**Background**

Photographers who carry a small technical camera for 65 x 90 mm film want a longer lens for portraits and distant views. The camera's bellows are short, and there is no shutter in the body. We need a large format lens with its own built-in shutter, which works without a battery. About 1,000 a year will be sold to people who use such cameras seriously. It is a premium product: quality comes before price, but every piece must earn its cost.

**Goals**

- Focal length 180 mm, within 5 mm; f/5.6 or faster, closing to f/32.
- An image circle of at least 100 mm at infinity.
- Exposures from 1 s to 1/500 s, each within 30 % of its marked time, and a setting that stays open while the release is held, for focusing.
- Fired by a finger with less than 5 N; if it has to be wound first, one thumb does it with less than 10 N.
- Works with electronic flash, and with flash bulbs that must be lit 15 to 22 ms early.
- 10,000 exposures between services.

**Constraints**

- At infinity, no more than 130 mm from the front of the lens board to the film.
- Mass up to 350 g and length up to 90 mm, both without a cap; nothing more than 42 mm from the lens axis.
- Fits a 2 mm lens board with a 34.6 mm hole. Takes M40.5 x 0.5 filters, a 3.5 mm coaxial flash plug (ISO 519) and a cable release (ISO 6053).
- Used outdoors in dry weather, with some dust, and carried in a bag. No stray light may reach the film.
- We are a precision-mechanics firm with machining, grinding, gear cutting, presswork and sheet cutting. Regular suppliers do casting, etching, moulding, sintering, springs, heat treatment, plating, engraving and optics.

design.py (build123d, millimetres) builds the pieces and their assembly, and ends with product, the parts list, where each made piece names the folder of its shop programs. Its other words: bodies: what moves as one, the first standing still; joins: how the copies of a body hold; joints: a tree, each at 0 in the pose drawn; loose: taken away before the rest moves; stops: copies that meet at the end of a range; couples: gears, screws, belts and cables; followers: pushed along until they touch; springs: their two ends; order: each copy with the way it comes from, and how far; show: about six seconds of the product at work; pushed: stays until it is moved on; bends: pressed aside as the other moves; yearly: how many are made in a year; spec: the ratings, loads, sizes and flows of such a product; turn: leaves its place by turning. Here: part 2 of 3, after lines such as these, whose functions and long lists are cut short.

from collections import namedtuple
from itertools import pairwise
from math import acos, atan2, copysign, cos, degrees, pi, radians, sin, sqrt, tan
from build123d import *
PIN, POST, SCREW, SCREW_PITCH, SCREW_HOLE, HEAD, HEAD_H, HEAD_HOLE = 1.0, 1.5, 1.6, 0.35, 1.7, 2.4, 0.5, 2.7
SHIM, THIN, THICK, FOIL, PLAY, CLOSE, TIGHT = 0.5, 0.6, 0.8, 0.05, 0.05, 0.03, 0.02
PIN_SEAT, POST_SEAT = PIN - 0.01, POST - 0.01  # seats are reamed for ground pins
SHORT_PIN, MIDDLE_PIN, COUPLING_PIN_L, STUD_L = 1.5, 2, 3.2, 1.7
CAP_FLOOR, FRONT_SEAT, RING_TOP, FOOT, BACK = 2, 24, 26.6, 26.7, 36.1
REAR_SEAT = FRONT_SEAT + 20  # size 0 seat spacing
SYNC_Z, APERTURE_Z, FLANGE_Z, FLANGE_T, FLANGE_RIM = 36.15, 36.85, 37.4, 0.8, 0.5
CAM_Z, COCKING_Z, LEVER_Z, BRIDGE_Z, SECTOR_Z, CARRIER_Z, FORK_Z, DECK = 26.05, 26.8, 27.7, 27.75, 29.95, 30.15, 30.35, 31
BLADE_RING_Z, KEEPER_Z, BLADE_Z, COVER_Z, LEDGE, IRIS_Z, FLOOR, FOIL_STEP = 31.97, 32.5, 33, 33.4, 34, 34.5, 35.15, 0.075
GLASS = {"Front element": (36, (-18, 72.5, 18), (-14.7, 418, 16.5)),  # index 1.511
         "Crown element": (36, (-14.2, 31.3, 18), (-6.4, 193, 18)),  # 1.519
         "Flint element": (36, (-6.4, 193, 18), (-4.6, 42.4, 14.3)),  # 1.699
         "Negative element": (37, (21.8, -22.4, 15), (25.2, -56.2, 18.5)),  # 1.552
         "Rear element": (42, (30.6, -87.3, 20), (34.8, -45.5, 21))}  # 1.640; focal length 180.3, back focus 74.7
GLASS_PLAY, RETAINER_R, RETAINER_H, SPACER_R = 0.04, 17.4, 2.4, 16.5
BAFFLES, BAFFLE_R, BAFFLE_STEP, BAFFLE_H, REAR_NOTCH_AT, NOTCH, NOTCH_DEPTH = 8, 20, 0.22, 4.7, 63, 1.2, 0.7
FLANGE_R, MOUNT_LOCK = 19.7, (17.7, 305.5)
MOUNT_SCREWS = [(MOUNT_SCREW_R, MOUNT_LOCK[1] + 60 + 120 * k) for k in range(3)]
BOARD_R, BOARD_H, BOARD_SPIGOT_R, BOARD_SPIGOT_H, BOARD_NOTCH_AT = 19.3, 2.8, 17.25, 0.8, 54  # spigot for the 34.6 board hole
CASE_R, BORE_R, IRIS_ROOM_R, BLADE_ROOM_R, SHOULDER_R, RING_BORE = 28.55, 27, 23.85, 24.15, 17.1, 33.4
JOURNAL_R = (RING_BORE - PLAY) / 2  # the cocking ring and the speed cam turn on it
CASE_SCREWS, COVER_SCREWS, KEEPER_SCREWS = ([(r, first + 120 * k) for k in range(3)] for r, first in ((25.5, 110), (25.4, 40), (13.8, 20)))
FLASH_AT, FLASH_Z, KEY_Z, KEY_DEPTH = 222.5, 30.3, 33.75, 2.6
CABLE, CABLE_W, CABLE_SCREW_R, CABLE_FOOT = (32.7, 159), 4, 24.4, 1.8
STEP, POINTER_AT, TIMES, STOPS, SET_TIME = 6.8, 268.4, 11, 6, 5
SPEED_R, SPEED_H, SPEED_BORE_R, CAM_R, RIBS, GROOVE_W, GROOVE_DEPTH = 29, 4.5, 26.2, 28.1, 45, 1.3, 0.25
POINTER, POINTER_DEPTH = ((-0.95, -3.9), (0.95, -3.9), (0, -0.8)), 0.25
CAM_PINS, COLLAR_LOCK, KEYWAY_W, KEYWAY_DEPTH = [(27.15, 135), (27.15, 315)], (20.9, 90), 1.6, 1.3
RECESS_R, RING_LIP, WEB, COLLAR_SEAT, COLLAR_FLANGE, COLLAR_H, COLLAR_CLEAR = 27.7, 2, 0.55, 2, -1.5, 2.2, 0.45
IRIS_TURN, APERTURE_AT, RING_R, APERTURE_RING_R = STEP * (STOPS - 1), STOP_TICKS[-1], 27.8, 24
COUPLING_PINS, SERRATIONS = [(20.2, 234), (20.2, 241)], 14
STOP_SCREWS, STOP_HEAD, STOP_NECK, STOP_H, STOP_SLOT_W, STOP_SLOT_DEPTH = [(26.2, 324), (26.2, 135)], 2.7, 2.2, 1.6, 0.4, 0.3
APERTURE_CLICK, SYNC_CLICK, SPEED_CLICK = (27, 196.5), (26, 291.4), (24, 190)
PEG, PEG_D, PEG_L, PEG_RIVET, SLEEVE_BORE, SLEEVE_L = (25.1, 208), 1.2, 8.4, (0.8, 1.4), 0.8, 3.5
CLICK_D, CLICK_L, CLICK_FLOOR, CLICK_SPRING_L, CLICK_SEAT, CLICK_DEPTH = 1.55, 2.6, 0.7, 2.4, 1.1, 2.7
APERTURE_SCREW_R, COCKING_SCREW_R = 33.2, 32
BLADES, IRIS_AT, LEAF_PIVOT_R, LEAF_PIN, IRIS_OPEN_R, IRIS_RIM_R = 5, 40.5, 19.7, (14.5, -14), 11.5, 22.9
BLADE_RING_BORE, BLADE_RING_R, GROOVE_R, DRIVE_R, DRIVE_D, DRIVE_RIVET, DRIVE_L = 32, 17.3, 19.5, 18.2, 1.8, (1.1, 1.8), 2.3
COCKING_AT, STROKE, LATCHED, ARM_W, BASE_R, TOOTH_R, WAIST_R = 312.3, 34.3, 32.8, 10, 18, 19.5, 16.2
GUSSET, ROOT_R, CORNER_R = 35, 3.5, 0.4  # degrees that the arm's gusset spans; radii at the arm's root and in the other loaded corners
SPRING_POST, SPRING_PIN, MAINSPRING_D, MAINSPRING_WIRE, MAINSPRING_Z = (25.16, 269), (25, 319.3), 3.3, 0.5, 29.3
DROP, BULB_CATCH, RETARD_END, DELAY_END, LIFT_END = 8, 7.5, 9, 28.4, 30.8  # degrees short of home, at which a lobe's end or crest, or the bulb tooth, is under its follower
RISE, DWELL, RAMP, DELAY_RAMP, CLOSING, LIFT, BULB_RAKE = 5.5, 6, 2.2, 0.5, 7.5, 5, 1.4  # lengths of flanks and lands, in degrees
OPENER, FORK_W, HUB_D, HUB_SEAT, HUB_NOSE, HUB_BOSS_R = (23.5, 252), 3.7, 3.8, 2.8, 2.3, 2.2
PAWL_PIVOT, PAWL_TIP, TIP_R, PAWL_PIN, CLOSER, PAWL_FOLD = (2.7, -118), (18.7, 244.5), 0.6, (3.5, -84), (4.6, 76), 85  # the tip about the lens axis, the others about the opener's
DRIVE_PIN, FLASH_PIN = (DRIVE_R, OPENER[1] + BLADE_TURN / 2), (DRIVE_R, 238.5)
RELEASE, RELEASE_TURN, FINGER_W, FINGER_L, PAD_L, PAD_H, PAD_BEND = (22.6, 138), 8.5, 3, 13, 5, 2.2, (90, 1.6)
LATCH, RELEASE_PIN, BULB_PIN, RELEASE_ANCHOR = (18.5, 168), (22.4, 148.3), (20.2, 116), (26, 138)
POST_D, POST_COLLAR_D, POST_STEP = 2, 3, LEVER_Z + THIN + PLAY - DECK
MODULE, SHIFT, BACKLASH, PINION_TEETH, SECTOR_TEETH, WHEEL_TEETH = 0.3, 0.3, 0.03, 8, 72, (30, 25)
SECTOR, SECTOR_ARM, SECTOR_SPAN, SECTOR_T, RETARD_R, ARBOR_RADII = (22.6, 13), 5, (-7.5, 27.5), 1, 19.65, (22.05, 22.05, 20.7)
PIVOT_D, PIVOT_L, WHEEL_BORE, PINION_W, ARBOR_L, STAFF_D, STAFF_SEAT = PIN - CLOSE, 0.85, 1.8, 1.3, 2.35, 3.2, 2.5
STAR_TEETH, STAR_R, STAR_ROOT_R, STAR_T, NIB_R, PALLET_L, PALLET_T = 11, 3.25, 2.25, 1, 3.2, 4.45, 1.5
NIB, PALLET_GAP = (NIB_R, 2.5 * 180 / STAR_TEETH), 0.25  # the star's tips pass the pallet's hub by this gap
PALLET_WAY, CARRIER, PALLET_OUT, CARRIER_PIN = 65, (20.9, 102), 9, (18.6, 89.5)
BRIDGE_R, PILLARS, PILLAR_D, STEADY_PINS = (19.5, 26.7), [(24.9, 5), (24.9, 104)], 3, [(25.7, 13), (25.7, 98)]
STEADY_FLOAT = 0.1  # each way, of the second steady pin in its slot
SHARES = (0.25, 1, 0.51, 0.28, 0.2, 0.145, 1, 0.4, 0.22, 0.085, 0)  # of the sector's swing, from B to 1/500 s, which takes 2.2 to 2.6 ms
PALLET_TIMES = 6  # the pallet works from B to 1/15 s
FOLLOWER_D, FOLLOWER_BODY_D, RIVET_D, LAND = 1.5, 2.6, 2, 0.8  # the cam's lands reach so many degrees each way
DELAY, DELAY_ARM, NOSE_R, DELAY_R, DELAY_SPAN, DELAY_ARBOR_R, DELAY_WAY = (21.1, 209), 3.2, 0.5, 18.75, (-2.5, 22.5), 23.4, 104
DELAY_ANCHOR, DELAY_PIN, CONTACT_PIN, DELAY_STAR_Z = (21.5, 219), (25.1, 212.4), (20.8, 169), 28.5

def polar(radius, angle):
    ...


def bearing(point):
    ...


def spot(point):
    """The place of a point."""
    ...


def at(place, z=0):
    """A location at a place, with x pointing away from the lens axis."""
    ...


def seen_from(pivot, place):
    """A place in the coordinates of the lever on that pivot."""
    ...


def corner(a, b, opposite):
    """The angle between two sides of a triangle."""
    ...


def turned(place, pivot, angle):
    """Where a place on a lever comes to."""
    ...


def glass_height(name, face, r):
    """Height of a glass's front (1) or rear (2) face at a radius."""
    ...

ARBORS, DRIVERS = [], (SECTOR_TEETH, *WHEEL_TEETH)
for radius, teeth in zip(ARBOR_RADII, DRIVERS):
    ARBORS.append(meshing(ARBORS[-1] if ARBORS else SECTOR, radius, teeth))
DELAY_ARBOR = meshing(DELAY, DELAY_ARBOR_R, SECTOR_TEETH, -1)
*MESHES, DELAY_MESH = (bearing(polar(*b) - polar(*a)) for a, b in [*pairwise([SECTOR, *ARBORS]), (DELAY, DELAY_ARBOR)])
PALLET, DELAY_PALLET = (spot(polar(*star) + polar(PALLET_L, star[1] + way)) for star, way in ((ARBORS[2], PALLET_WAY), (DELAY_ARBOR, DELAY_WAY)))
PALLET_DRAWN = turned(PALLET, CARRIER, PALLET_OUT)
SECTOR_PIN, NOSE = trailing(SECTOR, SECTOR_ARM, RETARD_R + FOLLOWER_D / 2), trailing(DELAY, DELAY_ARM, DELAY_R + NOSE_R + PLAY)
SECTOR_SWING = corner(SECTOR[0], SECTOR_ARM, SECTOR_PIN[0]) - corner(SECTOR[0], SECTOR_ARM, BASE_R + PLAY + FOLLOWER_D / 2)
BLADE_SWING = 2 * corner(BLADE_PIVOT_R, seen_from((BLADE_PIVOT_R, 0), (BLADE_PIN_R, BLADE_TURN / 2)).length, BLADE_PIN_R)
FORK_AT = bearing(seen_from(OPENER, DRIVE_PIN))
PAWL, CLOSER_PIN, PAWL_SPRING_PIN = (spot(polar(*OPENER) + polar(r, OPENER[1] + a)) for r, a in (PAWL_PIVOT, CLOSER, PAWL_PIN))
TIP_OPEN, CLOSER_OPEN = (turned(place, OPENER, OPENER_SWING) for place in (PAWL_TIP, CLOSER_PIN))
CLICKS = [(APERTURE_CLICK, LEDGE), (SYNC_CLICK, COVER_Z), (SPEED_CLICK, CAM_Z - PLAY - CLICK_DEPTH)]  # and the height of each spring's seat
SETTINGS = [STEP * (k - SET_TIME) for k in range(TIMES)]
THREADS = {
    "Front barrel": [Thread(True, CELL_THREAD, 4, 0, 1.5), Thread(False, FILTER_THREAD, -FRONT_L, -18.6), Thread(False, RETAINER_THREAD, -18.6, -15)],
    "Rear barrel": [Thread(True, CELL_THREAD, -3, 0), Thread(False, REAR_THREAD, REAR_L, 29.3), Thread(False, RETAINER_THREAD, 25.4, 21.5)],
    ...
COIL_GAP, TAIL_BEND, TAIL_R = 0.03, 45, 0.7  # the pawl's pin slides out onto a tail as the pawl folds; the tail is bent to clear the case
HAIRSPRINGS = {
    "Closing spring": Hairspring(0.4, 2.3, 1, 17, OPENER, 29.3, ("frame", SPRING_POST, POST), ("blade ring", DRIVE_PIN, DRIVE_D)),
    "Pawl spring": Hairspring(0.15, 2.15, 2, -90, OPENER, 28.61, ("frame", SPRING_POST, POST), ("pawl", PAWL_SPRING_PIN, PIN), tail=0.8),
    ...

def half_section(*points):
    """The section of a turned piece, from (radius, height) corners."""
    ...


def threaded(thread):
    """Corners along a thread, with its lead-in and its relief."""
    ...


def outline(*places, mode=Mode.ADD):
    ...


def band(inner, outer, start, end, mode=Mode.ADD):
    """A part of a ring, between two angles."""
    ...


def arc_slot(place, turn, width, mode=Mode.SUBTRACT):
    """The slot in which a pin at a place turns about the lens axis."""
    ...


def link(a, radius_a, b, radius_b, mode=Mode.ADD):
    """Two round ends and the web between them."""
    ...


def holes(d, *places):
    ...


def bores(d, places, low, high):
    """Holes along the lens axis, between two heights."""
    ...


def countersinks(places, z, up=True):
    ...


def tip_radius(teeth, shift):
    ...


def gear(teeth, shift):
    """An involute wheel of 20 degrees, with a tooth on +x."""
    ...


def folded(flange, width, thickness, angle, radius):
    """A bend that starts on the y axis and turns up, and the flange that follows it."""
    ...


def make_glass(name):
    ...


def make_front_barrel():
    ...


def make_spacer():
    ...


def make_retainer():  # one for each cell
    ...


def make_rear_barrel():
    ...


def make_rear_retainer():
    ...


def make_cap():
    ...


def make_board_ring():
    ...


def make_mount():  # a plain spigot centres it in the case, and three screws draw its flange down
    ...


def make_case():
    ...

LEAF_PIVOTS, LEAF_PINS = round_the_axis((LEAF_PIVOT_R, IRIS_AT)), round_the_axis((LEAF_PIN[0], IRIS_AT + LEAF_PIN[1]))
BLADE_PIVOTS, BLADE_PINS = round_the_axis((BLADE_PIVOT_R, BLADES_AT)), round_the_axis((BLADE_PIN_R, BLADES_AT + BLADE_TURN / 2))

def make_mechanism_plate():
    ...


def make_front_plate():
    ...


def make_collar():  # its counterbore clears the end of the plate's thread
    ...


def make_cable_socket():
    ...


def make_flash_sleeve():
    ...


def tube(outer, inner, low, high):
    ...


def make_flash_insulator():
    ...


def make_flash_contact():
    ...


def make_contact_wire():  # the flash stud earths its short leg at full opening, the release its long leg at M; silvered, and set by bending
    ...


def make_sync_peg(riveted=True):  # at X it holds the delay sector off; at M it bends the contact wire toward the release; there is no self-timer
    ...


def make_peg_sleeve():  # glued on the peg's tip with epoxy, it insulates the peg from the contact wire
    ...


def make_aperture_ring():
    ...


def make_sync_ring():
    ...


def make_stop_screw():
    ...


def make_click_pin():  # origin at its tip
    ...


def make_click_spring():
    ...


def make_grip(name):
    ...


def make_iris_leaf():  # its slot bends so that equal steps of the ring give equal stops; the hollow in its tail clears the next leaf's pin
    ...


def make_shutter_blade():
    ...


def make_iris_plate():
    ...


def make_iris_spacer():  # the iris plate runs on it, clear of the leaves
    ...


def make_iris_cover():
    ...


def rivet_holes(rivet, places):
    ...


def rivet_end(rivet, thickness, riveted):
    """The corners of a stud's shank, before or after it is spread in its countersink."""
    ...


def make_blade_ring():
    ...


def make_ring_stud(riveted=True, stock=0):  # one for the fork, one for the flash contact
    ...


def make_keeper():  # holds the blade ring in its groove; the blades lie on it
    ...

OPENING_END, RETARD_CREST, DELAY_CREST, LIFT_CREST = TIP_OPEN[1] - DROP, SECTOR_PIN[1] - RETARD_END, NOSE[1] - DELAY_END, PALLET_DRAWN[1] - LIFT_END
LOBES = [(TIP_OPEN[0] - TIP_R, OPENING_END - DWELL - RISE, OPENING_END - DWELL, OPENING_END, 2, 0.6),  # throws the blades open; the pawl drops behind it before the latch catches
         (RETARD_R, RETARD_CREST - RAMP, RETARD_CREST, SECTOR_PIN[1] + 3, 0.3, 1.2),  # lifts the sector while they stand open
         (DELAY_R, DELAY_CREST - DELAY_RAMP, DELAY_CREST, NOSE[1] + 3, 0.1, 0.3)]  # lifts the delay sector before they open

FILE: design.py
def cocking_ring_flat():
    closing, latch, bulb = CLOSER_OPEN[1] - DROP + 1, LATCH[1] - LATCHED, BULB_PIN[1] - BULB_CATCH
    low, high = CLOSER_OPEN[0] - POST / 2 - 0.1, CLOSER_PIN[0] - POST / 2 - 0.1
    knee = (low + 0.6, closing + 4)
    with BuildSketch() as flat:
        Circle(BASE_R)
        for top, foot, crest, end, hollow, shoulder in LOBES:
            band(JOURNAL_R, top, *sorted((crest, end)))
            outline((JOURNAL_R, crest), (BASE_R, foot), (top, crest))
            for place, radius in (((BASE_R, foot), hollow), ((top, crest), shoulder)):
                fillet(flat.vertices().sort_by_distance(polar(*place))[0], radius)
        outline((JOURNAL_R, closing + 4), (low, closing), knee, (high, closing + CLOSING),  # throws the blades shut and bars their rebound
                (high, closing + CLOSING + 2.5), (JOURNAL_R, closing + 10))
        fillet(flat.vertices().sort_by_distance(polar(*knee))[0], 3)
        top, end = PALLET_DRAWN[0] - PIN / 2, PALLET_DRAWN[1] - STROKE - 1  # a finger draws the pallet while the ring is cocked
        outline((JOURNAL_R, end + 1), (top, end), (top, LIFT_CREST), (PALLET[0] - PIN / 2 - 0.1, LIFT_CREST + LIFT), (21, end + 5), (JOURNAL_R, end + 6))
        fillet(flat.vertices().sort_by_distance(polar(top, LIFT_CREST))[0], 1)
        for start, rake, tip in ((latch, 0, TOOTH_R), (bulb, BULB_RAKE, TOOTH_R - 0.15)):  # teeth for the latch and the bulb pin
            outline((JOURNAL_R, start + 2 * rake), (tip, start), (tip, start + 1.5), (BASE_R, start + 7.5), (JOURNAL_R, start + 7.5))
        with Locations(Rot(0, 0, COCKING_AT)):
            edge = ((17, -2.2), (24, -2.2), (CASE_R - 1.6, -4.74), (CASE_R, -ARM_W / 2), (29.3, -1.45), (36.7, -1.1))
            Polygon(*edge, *((x, -y) for x, y in edge[::-1]), align=None)
        necks = [spot(Vector(x, side * y).rotate(Axis.Z, COCKING_AT)) for x, y in (edge[1], edge[4]) for side in (1, -1)]
        toe = (BASE_R, COCKING_AT - GUSSET)
        outline((JOURNAL_R, COCKING_AT), toe, necks[0])  # a gusset braces the arm as the retard stops the ring
        link(polar(SPRING_PIN[0], COCKING_AT), 1.2, polar(*SPRING_PIN), 1.5)
        Circle(RING_BORE / 2, mode=Mode.SUBTRACT)
        roots = [(BASE_R, angle) for angle in (closing + 3, closing + 10, end + 1, end + 6, LOBES[1][3])]  # of closing lobe, finger and retard lobe
        for radius, places in ((ROOT_R, [toe, (BASE_R, COCKING_AT + 7)]), (CORNER_R, roots + necks)):
            fillet([flat.vertices().sort_by_distance(polar(*place))[0] for place in places], radius)
        holes(POST_SEAT, SPRING_PIN)
        holes(SCREW_HOLE, (COCKING_SCREW_R, COCKING_AT))
    return flat.sketch


def make_cocking_ring():
    with BuildPart() as ring:
        extrude(cocking_ring_flat(), THICK)
    return ring.part


MAINSPRING_WAY = (polar(*SPRING_PIN) - polar(*SPRING_POST)).normalized()
MAINSPRING_START = polar(*SPRING_POST) - MAINSPRING_WAY * POST / 2 + Vector(0, 0, MAINSPRING_Z)
MAINSPRING_L = (polar(*SPRING_PIN) - polar(*SPRING_POST)).length + POST  # inside its hooks, which go round post and pin


def make_mainspring():
    with BuildPart() as spring:
        add(tube(MAINSPRING_D, MAINSPRING_D - 2 * MAINSPRING_WIRE, 0, MAINSPRING_L))
        with Locations((0, 0, POST / 2), (0, 0, MAINSPRING_L - POST / 2)):  # the openings of its hooks
            Box(POST, MAINSPRING_D, POST, mode=Mode.SUBTRACT)
    return spring.part


def make_post():  # for the release and the delay sector, which the speed cam keeps on
    seat, journal, collar = (POST_D + TIGHT) / 2, (POST_D - PLAY) / 2, POST_COLLAR_D / 2
    with BuildPart() as post:
        revolve(half_section((0, 1.8), (seat - 0.15, 1.8), (seat, 1.55), (seat, 0), (collar, 0), (collar, POST_STEP), (journal, POST_STEP),
                             (journal, COCKING_Z - PLAY - DECK), (0, COCKING_Z - PLAY - DECK)), Axis.Z)
    return post.part

def make_opener_hub():  # the opening lever and the fork are pressed on it in a jig; its nose is the pawl's stop
    bore, seat, body, nose = (POST + CLOSE) / 2, (HUB_SEAT + CLOSE) / 2, HUB_D / 2, HUB_NOSE / 2
    fork, lever, step, end = (z - DECK for z in (FORK_Z, LEVER_Z + THICK, LEVER_Z, COCKING_Z))
    with BuildPart() as hub:
        revolve(half_section((bore, 0), (seat, 0), (seat, fork), (body, fork), (body, lever), (seat, lever), (seat, step), (nose, step), (nose, end), (bore, end)), Axis.Z)
    return hub.part


def make_opening_lever():  # carries the pawl, and the stud that the closing lobe pushes
    with BuildPart() as lever:
        with BuildSketch():
            for stud, end in ((PAWL_PIVOT, 1.25), (CLOSER, 1.4)):  # the pawl's pin swings round the first end
                link((0, 0), HUB_BOSS_R, polar(*stud), end)
            Circle(HUB_SEAT / 2, mode=Mode.SUBTRACT)
            holes(POST_SEAT, PAWL_PIVOT, CLOSER)
        extrude(amount=THICK)
    return lever.part


def make_fork():  # turns the blade ring, close to the root of its stud
    pin = seen_from(OPENER, DRIVE_PIN)
    with BuildPart() as fork:
        with BuildSketch():
            Circle(HUB_BOSS_R)
            with Locations(Rot(0, 0, FORK_AT)):
                Rectangle(pin.length + 0.6, FORK_W, align=(Align.MIN, Align.CENTER))
            link(pin * 0.92, (DRIVE_D + PLAY) / 2, pin * 1.3, (DRIVE_D + PLAY) / 2, Mode.SUBTRACT)
            Circle(HUB_SEAT / 2, mode=Mode.SUBTRACT)
        extrude(amount=THIN)
    return fork.part


def make_pawl():  # its heel bears on the hub as the ring runs down; it folds aside during cocking
    tip, pin, hub = (seen_from(PAWL, place) for place in (PAWL_TIP, PAWL_SPRING_PIN, OPENER))
    with BuildPart() as pawl:
        with BuildSketch():
            Circle(1.35)
            link(polar(0.7, bearing(tip) + 90), 0.65, tip, TIP_R)
            link(pin, 1, hub.rotate(Axis.Z, -32), 0.7)
            link((0, 0), 1.2, pin, 1)
            link((0, 0), 0.7, hub.rotate(Axis.Z, -32), 0.7)
            holes(HUB_NOSE, hub)
            holes(POST + CLOSE, (0, 0))
            holes(PIN_SEAT, pin)
        extrude(amount=THICK)
    return pawl.part


PAD_ROOT = Pos(FINGER_L - PAD_L / 2, FINGER_W / 2 + THICK) * Rot(0, 0, 90)


def release_lever_flat():
    nose = [seen_from(RELEASE, (r, LATCH[1])) for r in (LATCH[0] + 2.2, LATCH[0])]
    with BuildSketch() as flat:
        Circle(2)
        Rectangle(FINGER_L, FINGER_W, align=(Align.MIN, Align.CENTER))
        with Locations(PAD_ROOT):
            Rectangle(FINGER_W, PAD_L, align=(Align.MAX, Align.CENTER))
        Polygon((1.5, 0), (0.9, 4.3), (-1.2, 7.6), *nose, (-4.6, 7.4), (-2.4, 4.5), (-1.5, 0), align=None)
        link(seen_from(RELEASE, (20.2, 164)), 0.6, seen_from(RELEASE, CONTACT_PIN), 1.05)
        Circle(POST_D / 2, mode=Mode.SUBTRACT)
        holes(PIN_SEAT, *(seen_from(RELEASE, pin) for pin in (RELEASE_PIN, CONTACT_PIN)))
    return flat.sketch


def release_pad():
    with BuildSketch() as pad:
        Rectangle(PAD_H, PAD_L, align=(Align.MIN, Align.CENTER))
        fillet(pad.vertices().group_by(Axis.X)[-1], 1)
    return pad.sketch


def make_release_lever():  # the finger, or the pin of a cable release, presses its pad
    with BuildPart() as lever:
        extrude(release_lever_flat(), THICK)
        add(folded(release_pad(), PAD_L, THICK, *PAD_BEND).moved(PAD_ROOT))
    return lever.part


def make_bulb_lever():  # follows the release unless the speed cam holds its pin out
    pin, stop = seen_from(RELEASE, BULB_PIN), seen_from(RELEASE, RELEASE_PIN)
    with BuildPart() as lever:
        with BuildSketch():
            link((0, 0), 1.9, pin, 1.1)
            link((0, 0), 0.6, stop.rotate(Axis.Z, corner(stop.length, stop.length, PIN / 2 + 0.6)), 0.6)
            Circle(POST_D / 2, mode=Mode.SUBTRACT)
            holes(PIN_SEAT, pin)
        extrude(amount=THIN)
    return lever.part


def hairspring_legs(spring):
    """For each leg: the angle at which it leaves the coil, and its length."""
    legs = []
    for side, (_, place, d), past in ((1, spring.first, 0.5), (-1, spring.second, 0.1 if spring.tail else 0.5)):
        pin, reach = seen_from(spring.pivot, place), spring.radius + copysign(spring.wire + d, spring.preload) / 2
        legs.append((bearing(pin) + side * degrees(acos(reach / pin.length)), sqrt(pin.length ** 2 - reach ** 2) + past))
    return legs, (legs[1][0] - legs[0][0]) % 360 + 360 * spring.turns


def hairspring_path(spring):
    ((start, first), (end, second)), wrap = hairspring_legs(spring)
    pitch = spring.wire + COIL_GAP
    with BuildLine() as path:
        coil = Helix(pitch, pitch * wrap / 360, spring.radius, mode=Mode.PRIVATE).rotate(Axis.Z, start)
        Line(coil @ 0 + polar(first, start - 90), coil @ 0)
        add(coil)
        leg = Line(coil @ 1, coil @ 1 + polar(second, end + 90))
        if spring.tail:
            bend = JernArc(leg @ 1, leg % 1, TAIL_R, -TAIL_BEND)
            Line(bend @ 1, bend @ 1 + polar(spring.tail, end + 90 - TAIL_BEND))
    return path.wire()


def make_hairspring(name):
    path = hairspring_path(HAIRSPRINGS[name])
    with BuildPart() as spring:
        with BuildSketch(Plane(path @ 0, z_dir=path % 0)):
            Circle(HAIRSPRINGS[name].wire / 2)
        sweep(path=path)
    return spring.part


# Retard
SECTOR_FINGER = (polar(*SECTOR_PIN) - polar(*SECTOR)).rotate(Axis.Z, -MESHES[0])


def sector_fan(span, root):
    """The blank of a sector's teeth, with x toward its pinion."""
    tip = tip_radius(SECTOR_TEETH, -SHIFT)
    band(tip - 2, tip, *span)
    outline((root, sum(span) / 2 - 90), (tip - 2, span[0]), (tip - 1, sum(span) / 2), (tip - 2, span[1]), (root, sum(span) / 2 + 90))


def sector_blank():
    with BuildSketch() as blank:
        sector_fan(SECTOR_SPAN, 1.5)
        link((0, 0), 2.1, SECTOR_FINGER, 1.6)
        Circle(STAFF_SEAT / 2, mode=Mode.SUBTRACT)
    return blank.sketch


def make_sector():
    with BuildPart() as sector:
        extrude(sector_blank(), SECTOR_T)
        extrude(gear(SECTOR_TEETH, -SHIFT), SECTOR_T, mode=Mode.INTERSECT)
        rivet_holes((FOLLOWER_D, RIVET_D), [SECTOR_FINGER + (0, 0, SECTOR_T)])
    return sector.part


def make_sector_pin(riveted=True, stock=0):  # a shouldered stud, as it takes the cocking ring's blow
    r, body, step, end = (FOLLOWER_D + stock) / 2, FOLLOWER_BODY_D / 2, LEVER_Z - SECTOR_Z, CAM_Z - SECTOR_Z
    with BuildPart() as stud:
        revolve(half_section((0, end), (r, end), (r, step), (body, step), (body, 0), *rivet_end((FOLLOWER_D, RIVET_D), SECTOR_T, riveted)), Axis.Z)
    return stud.part


def arbor(pivot_d, seat_d, body_d, body_l, pivot_l):
    """With its origin halfway between the pivots' shoulders, and its body on top."""
    pivot, seat, body, end = pivot_d / 2, (seat_d + TIGHT) / 2, body_d / 2, ARBOR_L / 2
    with BuildPart() as piece:
        revolve(half_section((0, -end - pivot_l), (pivot, -end - pivot_l), (pivot, -end), (seat, -end), (seat, end - body_l), (body, end - body_l),
                             (body, end), (pivot, end), (pivot, end + pivot_l), (0, end + pivot_l)), Axis.Z)
    return piece.part


def make_staff():  # keeps the sector, or the carrier, square between plate and bridge
    return arbor(POST - CLOSE, STAFF_SEAT, STAFF_D, ARBOR_L - SECTOR_T, THICK)


def pinion_blank(stock=0):
    return arbor(PIVOT_D + stock, WHEEL_BORE + stock, 2 * tip_radius(PINION_TEETH, SHIFT), PINION_W, PIVOT_L)


def make_pinion():
    with BuildPart() as pinion:
        add(pinion_blank())
        extrude(gear(PINION_TEETH, SHIFT), ARBOR_L, both=True, mode=Mode.INTERSECT)
    return pinion.part


def make_wheel(teeth, thickness):
    with BuildPart() as wheel:
        extrude(gear(teeth, -SHIFT), thickness)
        bores(WHEEL_BORE, [(0, 0)], 0, thickness)
    return wheel.part


def make_star_wheel():
    pitch = 360 / STAR_TEETH
    with BuildPart() as star:
        with BuildSketch():
            outline(*((r, pitch * k + a) for k in range(STAR_TEETH) for r, a in ((STAR_R, -1), (STAR_R, 1), (STAR_ROOT_R, pitch / 2))))
            Circle(WHEEL_BORE / 2, mode=Mode.SUBTRACT)
        extrude(amount=STAR_T)
    return star.part


def make_pallet():
    """With x toward the star wheel; the nibs span two and a half teeth."""
    with BuildPart() as pallet:
        with BuildSketch():
            for side in (-1, 1):
                nib, horn = (Vector(PALLET_L, 0) - polar(r, side * NIB[1]) for r in (NIB[0], NIB[0] + 1.5))
                link(nib, 0.15, horn, 0.5)
                link(horn, 0.5, (-1.6, 0), 0.8)
            Circle(PALLET_L - STAR_R - PALLET_GAP)
            outline((1, 90), (2.6, 90), (2.7, 135), (4.3, 180), (5.2, -165), (5.3, -140), (5, -118), (1, -90))  # weight
            Circle((PIN + CLOSE) / 2, mode=Mode.SUBTRACT)
        extrude(amount=PALLET_T)
    return pallet.part


def make_carrier():  # its spring holds the pallet's pin against the end of the slot in the bridge
    pins = [seen_from(CARRIER, place) for place in (PALLET, CARRIER_PIN)]
    with BuildPart() as carrier:
        with BuildSketch():
            for pin in pins:
                link((0, 0), 2.1, pin, 1.1)
            Circle(STAFF_SEAT / 2, mode=Mode.SUBTRACT)
            holes(PIN_SEAT, *pins)
        extrude(amount=THICK)
    return carrier.part


def make_pillar():
    return tube(PILLAR_D, SCREW_HOLE, BRIDGE_Z + THICK - DECK, 0)


def bridge_flat():
    with BuildSketch() as flat:
        band(*BRIDGE_R, SECTOR[1], CARRIER[1])
        for pillar, staff in zip(PILLARS, (SECTOR, CARRIER)):
            band(pillar[0] - 1, BRIDGE_R[1], *sorted((pillar[1], staff[1])))
            link(polar(*pillar), BRIDGE_R[1] - pillar[0], polar(*staff), 2)
        holes(POST, SECTOR, CARRIER)
        holes(PIN, *ARBORS, STEADY_PINS[0])
    return flat.sketch


def pallet_slot():
    """Its inner end sets the depth of the escapement."""
    with BuildSketch() as slot:
        link(polar(*PALLET), PIN / 2, polar(*turned(PALLET, CARRIER, PALLET_OUT + 1)), PIN / 2 + 0.15)
    return slot.sketch


def steady_slot():
    """It points at the first steady pin."""
    first, second = (polar(*place) for place in STEADY_PINS)
    with BuildSketch() as slot:
        with Locations(second):
            SlotCenterToCenter(2 * STEADY_FLOAT, PIN + CLOSE, rotation=bearing(second - first))
    return slot.sketch


def make_bridge():  # two steady pins locate it, one in a hole and one in a slot
    with BuildPart() as bridge:
        extrude(bridge_flat() - pallet_slot() - steady_slot(), THICK)
        countersinks(PILLARS, 0, up=False)
    return bridge.part


# Flash delay
def delay_sector_blank():
    nose, pin = ((polar(*place) - polar(*DELAY)).rotate(Axis.Z, -DELAY_MESH) for place in (NOSE, DELAY_PIN))
    with BuildSketch() as blank:
        sector_fan(DELAY_SPAN, 1.2)
        link((0, 0), 1.8, pin, 1.2)
        link(polar(2.7, bearing(nose) + 35), 0.8, nose, NOSE_R)
        Circle(POST_D / 2, mode=Mode.SUBTRACT)
        holes(PIN_SEAT, pin)
    return blank.sketch


def make_delay_sector():
    with BuildPart() as sector:
        extrude(delay_sector_blank(), PALLET_T)
        extrude(gear(SECTOR_TEETH, -SHIFT), PALLET_T, mode=Mode.INTERSECT)
    return sector.part


def delay_pinion_blank():
    bore, seat, tip, step, end = (PIN + CLOSE) / 2, (WHEEL_BORE + TIGHT) / 2, tip_radius(PINION_TEETH, SHIFT), DELAY_STAR_Z - DECK, COCKING_Z - PLAY - DECK
    with BuildPart() as blank:
        revolve(half_section((bore, 0), (seat, 0), (seat, step), (tip, step), (tip, end), (bore, end)), Axis.Z)
    return blank.part


def make_delay_pinion():  # turns on a dowel
    with BuildPart() as pinion:
        add(delay_pinion_blank())
        extrude(gear(PINION_TEETH, SHIFT), COCKING_Z - DECK - 1, mode=Mode.INTERSECT)
    return pinion.part


def make_pallet_post():  # the delay sector keeps the pallet on it
    seat, step = (POST + TIGHT) / 2, POST_STEP + PALLET_T + PLAY
    with BuildPart() as post:
        revolve(half_section((0, 1.8), (seat - 0.15, 1.8), (seat, 1.55), (seat, 0), (POST_D / 2, 0), (POST_D / 2, step), (PIN / 2, step),
                             (PIN / 2, POST_STEP + PLAY), (0, POST_STEP + PLAY)), Axis.Z)
    return post.part


# Speed setting
def make_speed_cam():  # a land for each setting, trimmed against a shutter tester
    def track(places):
        return [(r, a - setting + side) for (r, a), setting in zip(places, SETTINGS) for side in (LAND, -LAND)]

    sector = track(turned(SECTOR_PIN, SECTOR, -share * SECTOR_SWING) for share in SHARES)
    pallet = track((PALLET[0] - PIN / 2 if k < PALLET_TIMES else PALLET_DRAWN[0], PALLET_DRAWN[1]) for k in range(TIMES))
    bulb = track([turned(BULB_PIN, RELEASE, -RELEASE_TURN), *[BULB_PIN] * (TIMES - 1)])
    with BuildPart() as cam:
        with BuildSketch():
            Circle(CAM_R)
            Circle(RING_BORE / 2, mode=Mode.SUBTRACT)
            for steps, d, outer in ((sector, FOLLOWER_D, 21.2), (bulb, PIN + PLAY, 21.8), (pallet, PIN, 25)):  # each pin rests on the inner edge of its window
                with BuildSketch(mode=Mode.SUBTRACT):
                    outline(*steps, *((outer, a) for _, a in steps[::-3]))
                    offset(amount=d / 2)
            arc_slot((SPRING_POST[0], SPRING_POST[1] - SETTINGS[0]), SETTINGS[0] - SETTINGS[-1], POST + 0.15)  # its ends stop the ring
            holes(CLICK_SEAT, *((SPEED_CLICK[0], SPEED_CLICK[1] - setting) for setting in SETTINGS))
            holes(PIN + PLAY, *CAM_PINS)
        extrude(amount=THIN)
    return cam.part


POINTER_PLANE = Plane(polar(SPEED_R, POINTER_AT), x_dir=polar(1, POINTER_AT + 90), z_dir=polar(1, POINTER_AT))


def speed_ring_grooves():
    with BuildSketch() as grooves:
        with PolarLocations(SPEED_R - GROOVE_DEPTH + 1, RIBS, POINTER_AT + 180 / RIBS):
            RectangleRounded(2, GROOVE_W, 0.55)
    return grooves.sketch


def make_speed_ring():
    seat = CAM_Z - RING_TOP
    with BuildPart() as ring:
        revolve(half_section((SPEED_R, 0), (CAM_R + PLAY, 0), (CAM_R + PLAY, seat), (SPEED_BORE_R, seat), (SPEED_BORE_R, -RING_LIP), (RECESS_R, -RING_LIP),
                             (RECESS_R, -SPEED_H), (SPEED_R - 0.2, -SPEED_H), (SPEED_R, 0.2 - SPEED_H)), Axis.Z)
        extrude(speed_ring_grooves(), -SPEED_H, mode=Mode.SUBTRACT)
        bores(PIN_SEAT, CAM_PINS, -RING_LIP, 0)
        with BuildSketch(POINTER_PLANE):
            Polygon(*POINTER, align=None)
        extrude(amount=-POINTER_DEPTH, taper=45, mode=Mode.SUBTRACT)
    return ring.part


# Pins and screws
def make_pin(d, length):
    with BuildPart() as pin:
        Cylinder(d / 2, length, align=(Align.CENTER, Align.CENTER, Align.MIN))
    return pin.part


def make_screw(length, sunk=False, head_h=HEAD_H):
    head = [(HEAD / 2, 0), (SCREW / 2, (SCREW - HEAD) / 2)] if sunk else [(HEAD / 2 - 0.15, head_h), (HEAD / 2, head_h - 0.15), (HEAD / 2, 0), (SCREW / 2, 0)]
    with BuildPart() as screw:
        revolve(half_section((0, head[0][1]), *head, (SCREW / 2, -length), (0, -length)), Axis.Z)
        with Locations((0, 0, head[0][1])):
            Box(HEAD + 1, 0.35, 0.6, mode=Mode.SUBTRACT)
    return screw.part


FLIP, OUTWARD, ARBOR_Z = Rot(180, 0, 0), Rot(0, 90, 0), DECK - PLAY - ARBOR_L / 2

if __name__ == "__main__":
    short_pin, middle_pin, pin, long_pin, stud = *(make_pin(PIN, length) for length in (SHORT_PIN, MIDDLE_PIN, 4, 5)), make_pin(POST, STUD_L)
    sunk_screw, ring_stud, staff, star, pallet = make_screw(2.5, True), make_ring_stud(), make_staff(), make_star_wheel(), make_pallet()
    screw, retainer, post, pillar = make_screw(4), make_retainer(), make_post(), make_pillar()
    leaf, blade, pinion, stop_screw = make_iris_leaf(), make_shutter_blade(), make_pinion(), make_stop_screw()
    click_pin, click_spring = make_click_pin(), make_click_spring()
    front, rear, flash = Pos(0, 0, FRONT_SEAT), Pos(0, 0, REAR_SEAT), at((CASE_R, FLASH_AT), FLASH_Z) * OUTWARD
    arbors = [Pos(polar(*place) + Vector(0, 0, ARBOR_Z)) for place in ARBORS]
    wheel_z, pallet_way, delay_way = ARBOR_L / 2 - PINION_W, ARBORS[2][1] + PALLET_WAY, DELAY_ARBOR[1] + DELAY_WAY
    assembly = Compound(children=[
        Pos(0, 0, BACK) * make_case(),  # Case-1
        Pos(0, 0, 0) * make_cap(),  # Cap-1
        front * make_front_barrel(),  # Front barrel-1
        front * make_glass("Front element"),  # Front element-1
        front * Pos(0, 0, glass_height("Front element", 2, SPACER_R)) * make_spacer(),  # Spacer-1
        front * make_glass("Crown element"),  # Crown element-1
        front * make_glass("Flint element"),  # Flint element-1
        front * Pos(0, 0, glass_height("Front element", 1, RETAINER_R)) * FLIP * retainer,  # Retainer-1
        rear * make_rear_barrel(),  # Rear barrel-1
        rear * make_glass("Negative element"),  # Negative element-1
        rear * Pos(0, 0, glass_height("Negative element", 2, RETAINER_R)) * retainer,  # Retainer-2
        rear * make_glass("Rear element"),  # Rear element-1

        rear * at((0, REAR_NOTCH_AT), glass_height("Rear element", 2, BAFFLE_R)) * make_rear_retainer(),  # Rear retainer-1
        Pos(0, 0, FLANGE_Z) * make_mount(),  # Mount-1
        *[at(place, FLANGE_Z + FLANGE_T) * sunk_screw for place in MOUNT_SCREWS],  # Mount screw
        at((0, BOARD_NOTCH_AT), FLANGE_Z + FLANGE_T) * make_board_ring(),  # Board ring-1
        Pos(0, 0, APERTURE_Z) * make_aperture_ring(),  # Aperture ring-1
        at((APERTURE_SCREW_R, APERTURE_AT), APERTURE_Z) * make_grip("Aperture grip"),  # Aperture grip-1
        at((APERTURE_SCREW_R, APERTURE_AT), APERTURE_Z + THICK) * Rot(0, 0, 100) * make_screw(4, True),  # Sunk grip screw-1
        *[at(place, IRIS_Z) * make_pin(PIN, COUPLING_PIN_L) for place in COUPLING_PINS],  # Coupling pin
        Pos(0, 0, SYNC_Z) * make_sync_ring(),  # Sync ring-1
        at(PEG, SYNC_Z) * make_sync_peg(),  # Sync peg-1
        at(PEG, SYNC_Z) * make_peg_sleeve(),  # Peg sleeve-1
        *[at(place, BACK) * stop_screw for place in STOP_SCREWS],  # Stop screw
        *[at(place, z + CLICK_SPRING_L + CLICK_FLOOR) * click_pin for place, z in CLICKS],  # Click pin
        *[at(place, z) * click_spring for place, z in CLICKS],  # Click spring
        Pos(0, 0, IRIS_Z) * make_iris_plate(),  # Iris plate-1
        *[at(place, IRIS_Z + THIN - SHORT_PIN) * short_pin for place in LEAF_PINS],  # Leaf pin
        *[at(place, LEDGE + 0.03 + FOIL_STEP * k) * leaf for k, place in enumerate(LEAF_PIVOTS)],  # Iris leaf
        Pos(0, 0, LEDGE) * make_iris_spacer(),  # Iris spacer-1
        Pos(0, 0, COVER_Z) * make_iris_cover(),  # Iris cover-1
        *[at(place, COVER_Z) * FLIP * sunk_screw for place in COVER_SCREWS],  # Cover screw
        *[at(place, BACK - 0.3 - MIDDLE_PIN) * middle_pin for place in LEAF_PIVOTS],  # Leaf pivot
        Pos(0, 0, DECK) * make_mechanism_plate(),  # Mechanism plate-1
        *[at(place, LEDGE - 0.1 - SHORT_PIN) * short_pin for place in BLADE_PIVOTS],  # Blade pivot
        Pos(0, 0, BLADE_RING_Z) * make_blade_ring(),  # Blade ring-1
        *[at(place, BLADE_RING_Z) * middle_pin for place in BLADE_PINS],  # Blade pin
        *[at(place, BLADE_RING_Z) * ring_stud for place in (DRIVE_PIN, FLASH_PIN)],  # Ring stud
        Pos(0, 0, KEEPER_Z) * make_keeper(),  # Keeper-1
        *[at(place, BLADE_Z) * sunk_screw for place in KEEPER_SCREWS],  # Keeper screw
        *[at(place, BLADE_Z + 0.02 + FOIL_STEP * k) * Rot(0, 0, -BLADE_SWING) * blade for k, place in enumerate(BLADE_PIVOTS)],  # Shutter blade
        *[at(place, BACK - THIN) * screw for place in CASE_SCREWS],  # Case screw
        at((CASE_R, FLASH_AT), KEY_Z) * OUTWARD * make_screw(2),  # Key screw-1
        at(MOUNT_LOCK, FLANGE_Z) * make_screw(1.8, head_h=FLANGE_T),  # Lock screw-1
        at(COLLAR_LOCK, CAM_Z - PLAY - COLLAR_SEAT) * FLIP * make_screw(1.8),  # Collar screw-1
        flash * make_flash_sleeve(),  # Flash sleeve-1
        flash * make_flash_insulator(),  # Flash insulator-1
        flash * make_flash_contact(),  # Flash contact-1
        Pos(0, 0, FLASH_Z) * make_contact_wire(),  # Contact wire-1
        at(CABLE, DECK - CABLE_W / 2) * Rot(90, 0, 0) * make_cable_socket(),  # Cable socket-1
        at((CABLE_SCREW_R, CABLE[1]), DECK - CABLE_FOOT) * FLIP * make_screw(3.5),  # Socket screw-1
        Pos(0, 0, COCKING_Z) * make_cocking_ring(),  # Cocking ring-1
        at((COCKING_SCREW_R, COCKING_AT), COCKING_Z) * make_grip("Cocking grip"),  # Cocking grip-1
        at((COCKING_SCREW_R, COCKING_AT), COCKING_Z + THICK) * Rot(0, 0, 60) * screw,  # Grip screw-1
        at(SPRING_PIN, COCKING_Z) * make_pin(POST, 4),  # Spring pin-1
        at(SPRING_POST, BLADE_Z - 8) * make_pin(POST, 8),  # Spring post-1
        Plane(MAINSPRING_START, z_dir=MAINSPRING_WAY).location * make_mainspring(),  # Mainspring-1
        *[at(place, DECK) * post for place in (RELEASE, DELAY)],  # Post
        at(OPENER, BLADE_Z - 0.1 - 6) * make_pin(POST, 6),  # Opener pin-1
        at(OPENER, DECK) * make_opener_hub(),  # Opener hub-1
        at(OPENER, LEVER_Z) * make_opening_lever(),  # Opening lever-1
        at(OPENER, FORK_Z) * make_fork(),  # Fork-1
        *[at(place, COCKING_Z) * stud for place in (PAWL, CLOSER_PIN)],  # Lever stud
        at(PAWL, COCKING_Z) * make_pawl(),  # Pawl-1
        at(PAWL_SPRING_PIN, COCKING_Z) * make_pin(PIN, 3),  # Pawl pin-1
        at(RELEASE, COCKING_Z) * make_release_lever(),  # Release lever-1
        *[at(place, COCKING_Z) * pin for place in (RELEASE_PIN, CONTACT_PIN)],  # Release pin
        at(RELEASE, LEVER_Z) * make_bulb_lever(),  # Bulb lever-1
        at(BULB_PIN, CAM_Z) * pin,  # Bulb pin-1
        *[at(place, LEVER_Z + THIN + 0.1) * pin for place in (RELEASE_ANCHOR, DELAY_ANCHOR)],  # Anchor pin
        at(OPENER, HAIRSPRINGS["Closing spring"].z) * make_hairspring("Closing spring"),  # Closing spring-1
        at(OPENER, HAIRSPRINGS["Pawl spring"].z) * make_hairspring("Pawl spring"),  # Pawl spring-1
        at(RELEASE, HAIRSPRINGS["Release spring"].z) * make_hairspring("Release spring"),  # Release spring-1
        at(RELEASE, HAIRSPRINGS["Bulb spring"].z) * make_hairspring("Bulb spring"),  # Bulb spring-1
        at(SECTOR, HAIRSPRINGS["Sector spring"].z) * make_hairspring("Sector spring"),  # Sector spring-1
        at(CARRIER, HAIRSPRINGS["Carrier spring"].z) * make_hairspring("Carrier spring"),  # Carrier spring-1
        at(DELAY, HAIRSPRINGS["Delay spring"].z) * make_hairspring("Delay spring"),  # Delay spring-1
        *[at(place, ARBOR_Z) * FLIP * staff for place in (SECTOR, CARRIER)],  # Staff
        Pos(polar(*SECTOR)) * at((0, MESHES[0]), SECTOR_Z) * make_sector(),  # Sector-1
        at(SECTOR_PIN, SECTOR_Z) * make_sector_pin(),  # Sector pin-1
        *[place * Rot(0, 0, mesh + 180 / PINION_TEETH) * Rot(180 * k, 0, 0) * pinion for k, (place, mesh) in enumerate(zip(arbors, MESHES))],  # Pinion
        arbors[0] * at((0, MESHES[1]), wheel_z - THICK) * make_wheel(WHEEL_TEETH[0], THICK),  # First wheel-1
        arbors[1] * at((0, MESHES[2]), -wheel_z) * make_wheel(WHEEL_TEETH[1], THIN),  # Second wheel-1
        arbors[2] * at((0, pallet_way), wheel_z - STAR_T) * star,  # Star wheel-1
        at(CARRIER, CARRIER_Z) * make_carrier(),  # Carrier-1
        at(PALLET, CARRIER_Z + THICK - 5) * long_pin,  # Pallet pin-1
        at(CARRIER_PIN, CARRIER_Z + THICK - MIDDLE_PIN) * middle_pin,  # Carrier pin-1
        Pos(polar(*PALLET)) * at((0, pallet_way + 180), CARRIER_Z - PLAY - PALLET_T) * pallet,  # Pallet-1
        *[at(place, DECK) * pillar for place in PILLARS],  # Pillar
        *[at(place, BRIDGE_Z + 0.1) * long_pin for place in STEADY_PINS],  # Steady pin
        Pos(0, 0, BRIDGE_Z) * make_bridge(),  # Bridge-1
        *[at(place, BRIDGE_Z) * FLIP * make_screw(5, True) for place in PILLARS],  # Bridge screw
        Pos(polar(*DELAY)) * at((0, DELAY_MESH), COCKING_Z) * make_delay_sector(),  # Delay sector-1
        at(DELAY_PIN, COCKING_Z) * make_pin(PIN, 3),  # Delay pin-1
        at(DELAY_ARBOR, BLADE_Z - 0.1 - 6) * make_pin(PIN, 6),  # Delay arbor-1
        Pos(polar(*DELAY_ARBOR)) * at((0, DELAY_MESH + 180 / PINION_TEETH), DECK) * make_delay_pinion(),  # Delay pinion-1
        Pos(polar(*DELAY_ARBOR)) * at((0, delay_way), DELAY_STAR_Z) * star,  # Star wheel-2
        at(DELAY_PALLET, DECK) * make_pallet_post(),  # Pallet post-1
        Pos(polar(*DELAY_PALLET)) * at((0, delay_way + 180), DECK + POST_STEP + PLAY) * pallet,  # Pallet-2
        Pos(0, 0, CAM_Z) * make_speed_cam(),  # Speed cam-1
        Pos(0, 0, RING_TOP) * make_speed_ring(),  # Speed ring-1
        *[at(place, CAM_Z + THIN - PLAY - SHORT_PIN) * short_pin for place in CAM_PINS],  # Cam pin
        Pos(0, 0, CAM_Z - PLAY) * make_front_plate(),  # Front plate-1
        Pos(0, 0, CAM_Z - PLAY - WEB) * make_collar(),  # Collar-1
    ])

ALUMINIUM, BRASS, SHEET_BRASS, STEEL, HARD_STEEL = "aluminium 6061-T6", "brass C360", "brass C260", "stainless steel 303", "stainless spring steel 301"
RIVET_STEEL = "cold-heading steel C10C"  # case-hardened where it is struck, soft where it is riveted
BLACK, UP, DOWN = "black anodised", [0, 0, 1], [0, 0, -1]
ALIKE = {"short_pin": ["Leaf pin", "Blade pivot", "Cam pin"], "middle_pin": ["Leaf pivot", "Blade pin", "Carrier pin"]}
MADE = {(ALUMINIUM, BLACK): ["Case", "Spacer", "Retainer", "Rear barrel", "Rear retainer", "Board ring", "Front plate"],
        (ALUMINIUM, "aluminium"): ["Speed ring"],
        (BRASS, "chrome"): ["Front barrel", "Cable socket"],
        (BRASS, "brass"): ["Mount", "Mechanism plate", "Collar", "Flash sleeve", "Pillar"],
        (SHEET_BRASS, "brass"): ["Second wheel", "Carrier", "Bridge"],
        (SHEET_BRASS, "matt black"): ["Iris plate", "Iris spacer", "Iris cover", "Keeper"],
        ("nickel silver", "nickel"): ["Speed cam"],
        ("alloy steel 42CrMo4", "blackened steel"): ["Post", "Pallet post", "Staff", "Pinion", "Delay pinion", "Opener hub", "Lever stud"],
        ("alloy steel 42CrMo4", "nickel"): ["Release lever"],
        (RIVET_STEEL, "blackened steel"): ["Sector pin"],
        (RIVET_STEEL, "nickel"): ["Ring stud"],
        (STEEL, "stainless steel"): ["Click pin", "Coupling pin", *ALIKE["short_pin"], *ALIKE["middle_pin"]],
        ("stainless steel 304", "stainless steel"): ["Stop screw", "Sync peg"],
        (HARD_STEEL, "nickel"): ["Aperture ring"],
        (HARD_STEEL, "stainless steel"): ["Sync ring", "Cocking ring", "Blade ring", "Opening lever", "Fork", "Pawl", "Bulb lever",
                                          "Sector", "Delay sector", "First wheel", "Star wheel", "Pallet"],
        ("spring steel", "blackened steel"): ["Iris leaf", "Shutter blade", "Mainspring", "Click spring", *HAIRSPRINGS],
        ("spring steel", "nickel"): ["Closing spring", "Release spring"],  # they carry the flash's earth
        ("phosphor bronze", "bronze"): ["Flash contact"],
        ("phosphor bronze", "silver"): ["Contact wire"],
        ("bakelite", "black plastic"): ["Flash insulator"],
        ("ABS", "#e4e0de plastic"): ["Aperture grip", "Cocking grip"],
        ("LDPE", "black plastic"): ["Cap"]}
PINS = {"1x3": ["Pawl pin", "Delay pin"], "1x4": ["Release pin", "Bulb pin", "Anchor pin"], "1x5": ["Pallet pin", "Steady pin"], "1x6": ["Delay arbor"],
        "1.5x4": ["Spring pin"], "1.5x6": ["Opener pin"], "1.5x8": ["Spring post"]}
# Screws in metal and the retainers are locked with a dab of varnish, which is no join of the list
PAN_SCREWS = {"Case screw": 4, "Socket screw": 3.5, "Key screw": 2, "Lock screw": 1.8, "Collar screw": 1.8, "Grip screw": 4}
SUNK_SCREWS = {"Mount screw": 2.5, "Cover screw": 2.5, "Keeper screw": 2.5, "Bridge screw": 5, "Sunk grip screw": 4}


def xyz(place, z):
    return [*list(polar(*place))[:2], z]


def listed(male, d, pitch, start, stop):
    return {"male": male, "d": d, "pitch": pitch, "from": [0, 0, start], "to": [0, 0, stop]}


def copies(name, count=BLADES):
    return [f"{name}-{k + 1}" for k in range(count)]


def hinge(name, place, z, on="frame", **more):
    return {"name": name, "type": "hinge", "on": on, "moves": name, "at": xyz(place, z), "axis": UP, **more}


def put(way, *names):
    """One step for each name, or for each list of names."""
    return [{"put": name if isinstance(name, list) else [name], "from": list(way), "travel": 45} for name in names]


def built(name, first, *steps):
    return {"group": name, "steps": [{"put": [first]}, *(step for some in steps for step in some)]}


def leg_tip(name, end):
    spring = HAIRSPRINGS[name]
    return [(spring.first, spring.second)[end][0], list((at(spring.pivot, spring.z) * Pos(hairspring_path(spring) @ end)).position)]


pieces = {name: {"folder": name.lower().replace(" ", "_"), "material": material, "finish": finish} for (material, finish), names in MADE.items() for name in names}
pieces |= {name: pieces[name] | {"folder": folder} for folder, names in ALIKE.items() for name in names}
pieces |= {name: {"bought": f"hardened dowel pin ISO 8734 {size}", "material": "hardened steel", "finish": "steel"} for size, names in PINS.items() for name in names}
for name, length in (PAN_SCREWS | SUNK_SCREWS).items():
    forms = "grip" in name.lower()
    pieces[name] = {"bought": f"slotted {'countersunk' if name in SUNK_SCREWS else 'pan head'} {'thread-forming' if forms else 'precision'} screw M1.6x{length}, head {HEAD}",
                    "material": "stainless steel", "finish": "stainless steel", "threads": [listed(True, SCREW, -SCREW_PITCH if forms else SCREW_PITCH, 0, -length)]}
pieces["Lock screw"]["bought"] += f" x {FLANGE_T}"
pieces |= {name: {"bought": f"coated optical glass, {name.lower()}, {size[0]} mm", "material": "glass", "finish": "clear"} for name, size in GLASS.items()}
pieces["Peg sleeve"] = {"bought": f"PEEK insulating tube {PEG_D} x {SLEEVE_BORE}, {SLEEVE_L} long", "material": "PEEK", "finish": "black plastic"}
for name, threads in THREADS.items():
    pieces[name]["threads"] = [listed(t.male, t.d, t.pitch, *(z for r, z in threaded(t) if r == t.d / 2)) for t in threads]
for name in (*HAIRSPRINGS, "Contact wire", "Cap"):
    pieces[name]["flexible"] = True
for name in ("Sector pin", "Ring stud", "Sync peg"):
    pieces[name]["set"] = True  # riveted over
for name in ("Front barrel", "Mount"):
    pieces[name]["inside"] = "black paint"  # against flare

AXIS, FLASH_WAY, THIRTIETH = (0, 0), polar(1, FLASH_AT), SETTINGS[PALLET_TIMES]
CLICK_BODIES = ["aperture click", "sync click", "speed click"]
WHEELS = ["First wheel-1", "Second wheel-1", "Star wheel-1"]
PLATE_POSTS = [*copies("Post", 2), *copies("Anchor pin", 2), *copies("Steady pin", 2), "Spring post-1", "Opener pin-1", "Delay arbor-1", "Pallet post-1"]

product = {
    "name": "Telephoto lens 180 mm f/5.5 in a leaf shutter",
    "yearly": 1000,
    "pieces": pieces,
    "bodies": {
        "frame": ["Case-1"],
        "cap": ["Cap-1"],
        "aperture": ["Aperture ring-1", "Aperture grip-1", "Sunk grip screw-1", *copies("Coupling pin", 2), "Iris plate-1", *copies("Leaf pin")],
        "sync": ["Sync ring-1", "Sync peg-1", "Peg sleeve-1"],
        "speed": ["Speed ring-1", "Speed cam-1", *copies("Cam pin", 2)],
        "cocking": ["Cocking ring-1", "Cocking grip-1", "Grip screw-1", "Spring pin-1"],
        "release": ["Release lever-1", *copies("Release pin", 2)],
        "bulb": ["Bulb lever-1", "Bulb pin-1"],
        "opener": ["Opener hub-1", "Opening lever-1", "Fork-1", *copies("Lever stud", 2)],
        "pawl": ["Pawl-1", "Pawl pin-1"],
        "blade ring": ["Blade ring-1", *copies("Blade pin"), *copies("Ring stud", 2)],
        "sector": ["Sector-1", "Sector pin-1", "Staff-1"],
        "carrier": ["Carrier-1", "Pallet pin-1", "Carrier pin-1", "Staff-2"],
        "pallet": ["Pallet-1"],
        "delay": ["Delay sector-1", "Delay pin-1"],
        "delay star": ["Delay pinion-1", "Star wheel-2"],
        "delay pallet": ["Pallet-2"],
        **{f"arbor {k + 1}": [f"Pinion-{k + 1}", wheel] for k, wheel in enumerate(WHEELS)},
        **{f"leaf {k + 1}": [copy] for k, copy in enumerate(copies("Iris leaf"))},
        **{f"blade {k + 1}": [copy] for k, copy in enumerate(copies("Shutter blade"))},
        **{body: [copy] for body, copy in zip(CLICK_BODIES, copies("Click pin"))}},
    "joins": [["Crown element-1", "Flint element-1", "glue"], ["Flash insulator-1", "Flash sleeve-1", "glue"], ["Flash contact-1", "Flash insulator-1", "glue"],
              ["Peg sleeve-1", "Sync peg-1", "glue"], ["Contact wire-1", "Flash contact-1", "solder"],
              ["Sync peg-1", "Sync ring-1", "stake"], ["Sector pin-1", "Sector-1", "stake"],
              *([copy, "Blade ring-1", "stake"] for copy in copies("Ring stud", 2)),
              *([copy, seat, "press"] for seat, pressed in {
                  "Case-1": ["Flash sleeve-1", *copies("Leaf pivot")], "Speed ring-1": copies("Cam pin", 2),
                  "Iris plate-1": [*copies("Leaf pin"), *copies("Coupling pin", 2)], "Blade ring-1": copies("Blade pin"),
                  "Mechanism plate-1": [*copies("Blade pivot"), *PLATE_POSTS],
                  "Cocking ring-1": ["Spring pin-1"], "Opening lever-1": ["Opener hub-1", *copies("Lever stud", 2)], "Fork-1": ["Opener hub-1"],
                  "Pawl-1": ["Pawl pin-1"], "Release lever-1": copies("Release pin", 2), "Bulb lever-1": ["Bulb pin-1"],
                  "Sector-1": ["Staff-1"], "Carrier-1": ["Staff-2", "Pallet pin-1", "Carrier pin-1"], "Delay sector-1": ["Delay pin-1"], "Star wheel-2": ["Delay pinion-1"],
                  **{wheel: [f"Pinion-{k + 1}"] for k, wheel in enumerate(WHEELS)}}.items() for copy in pressed)],
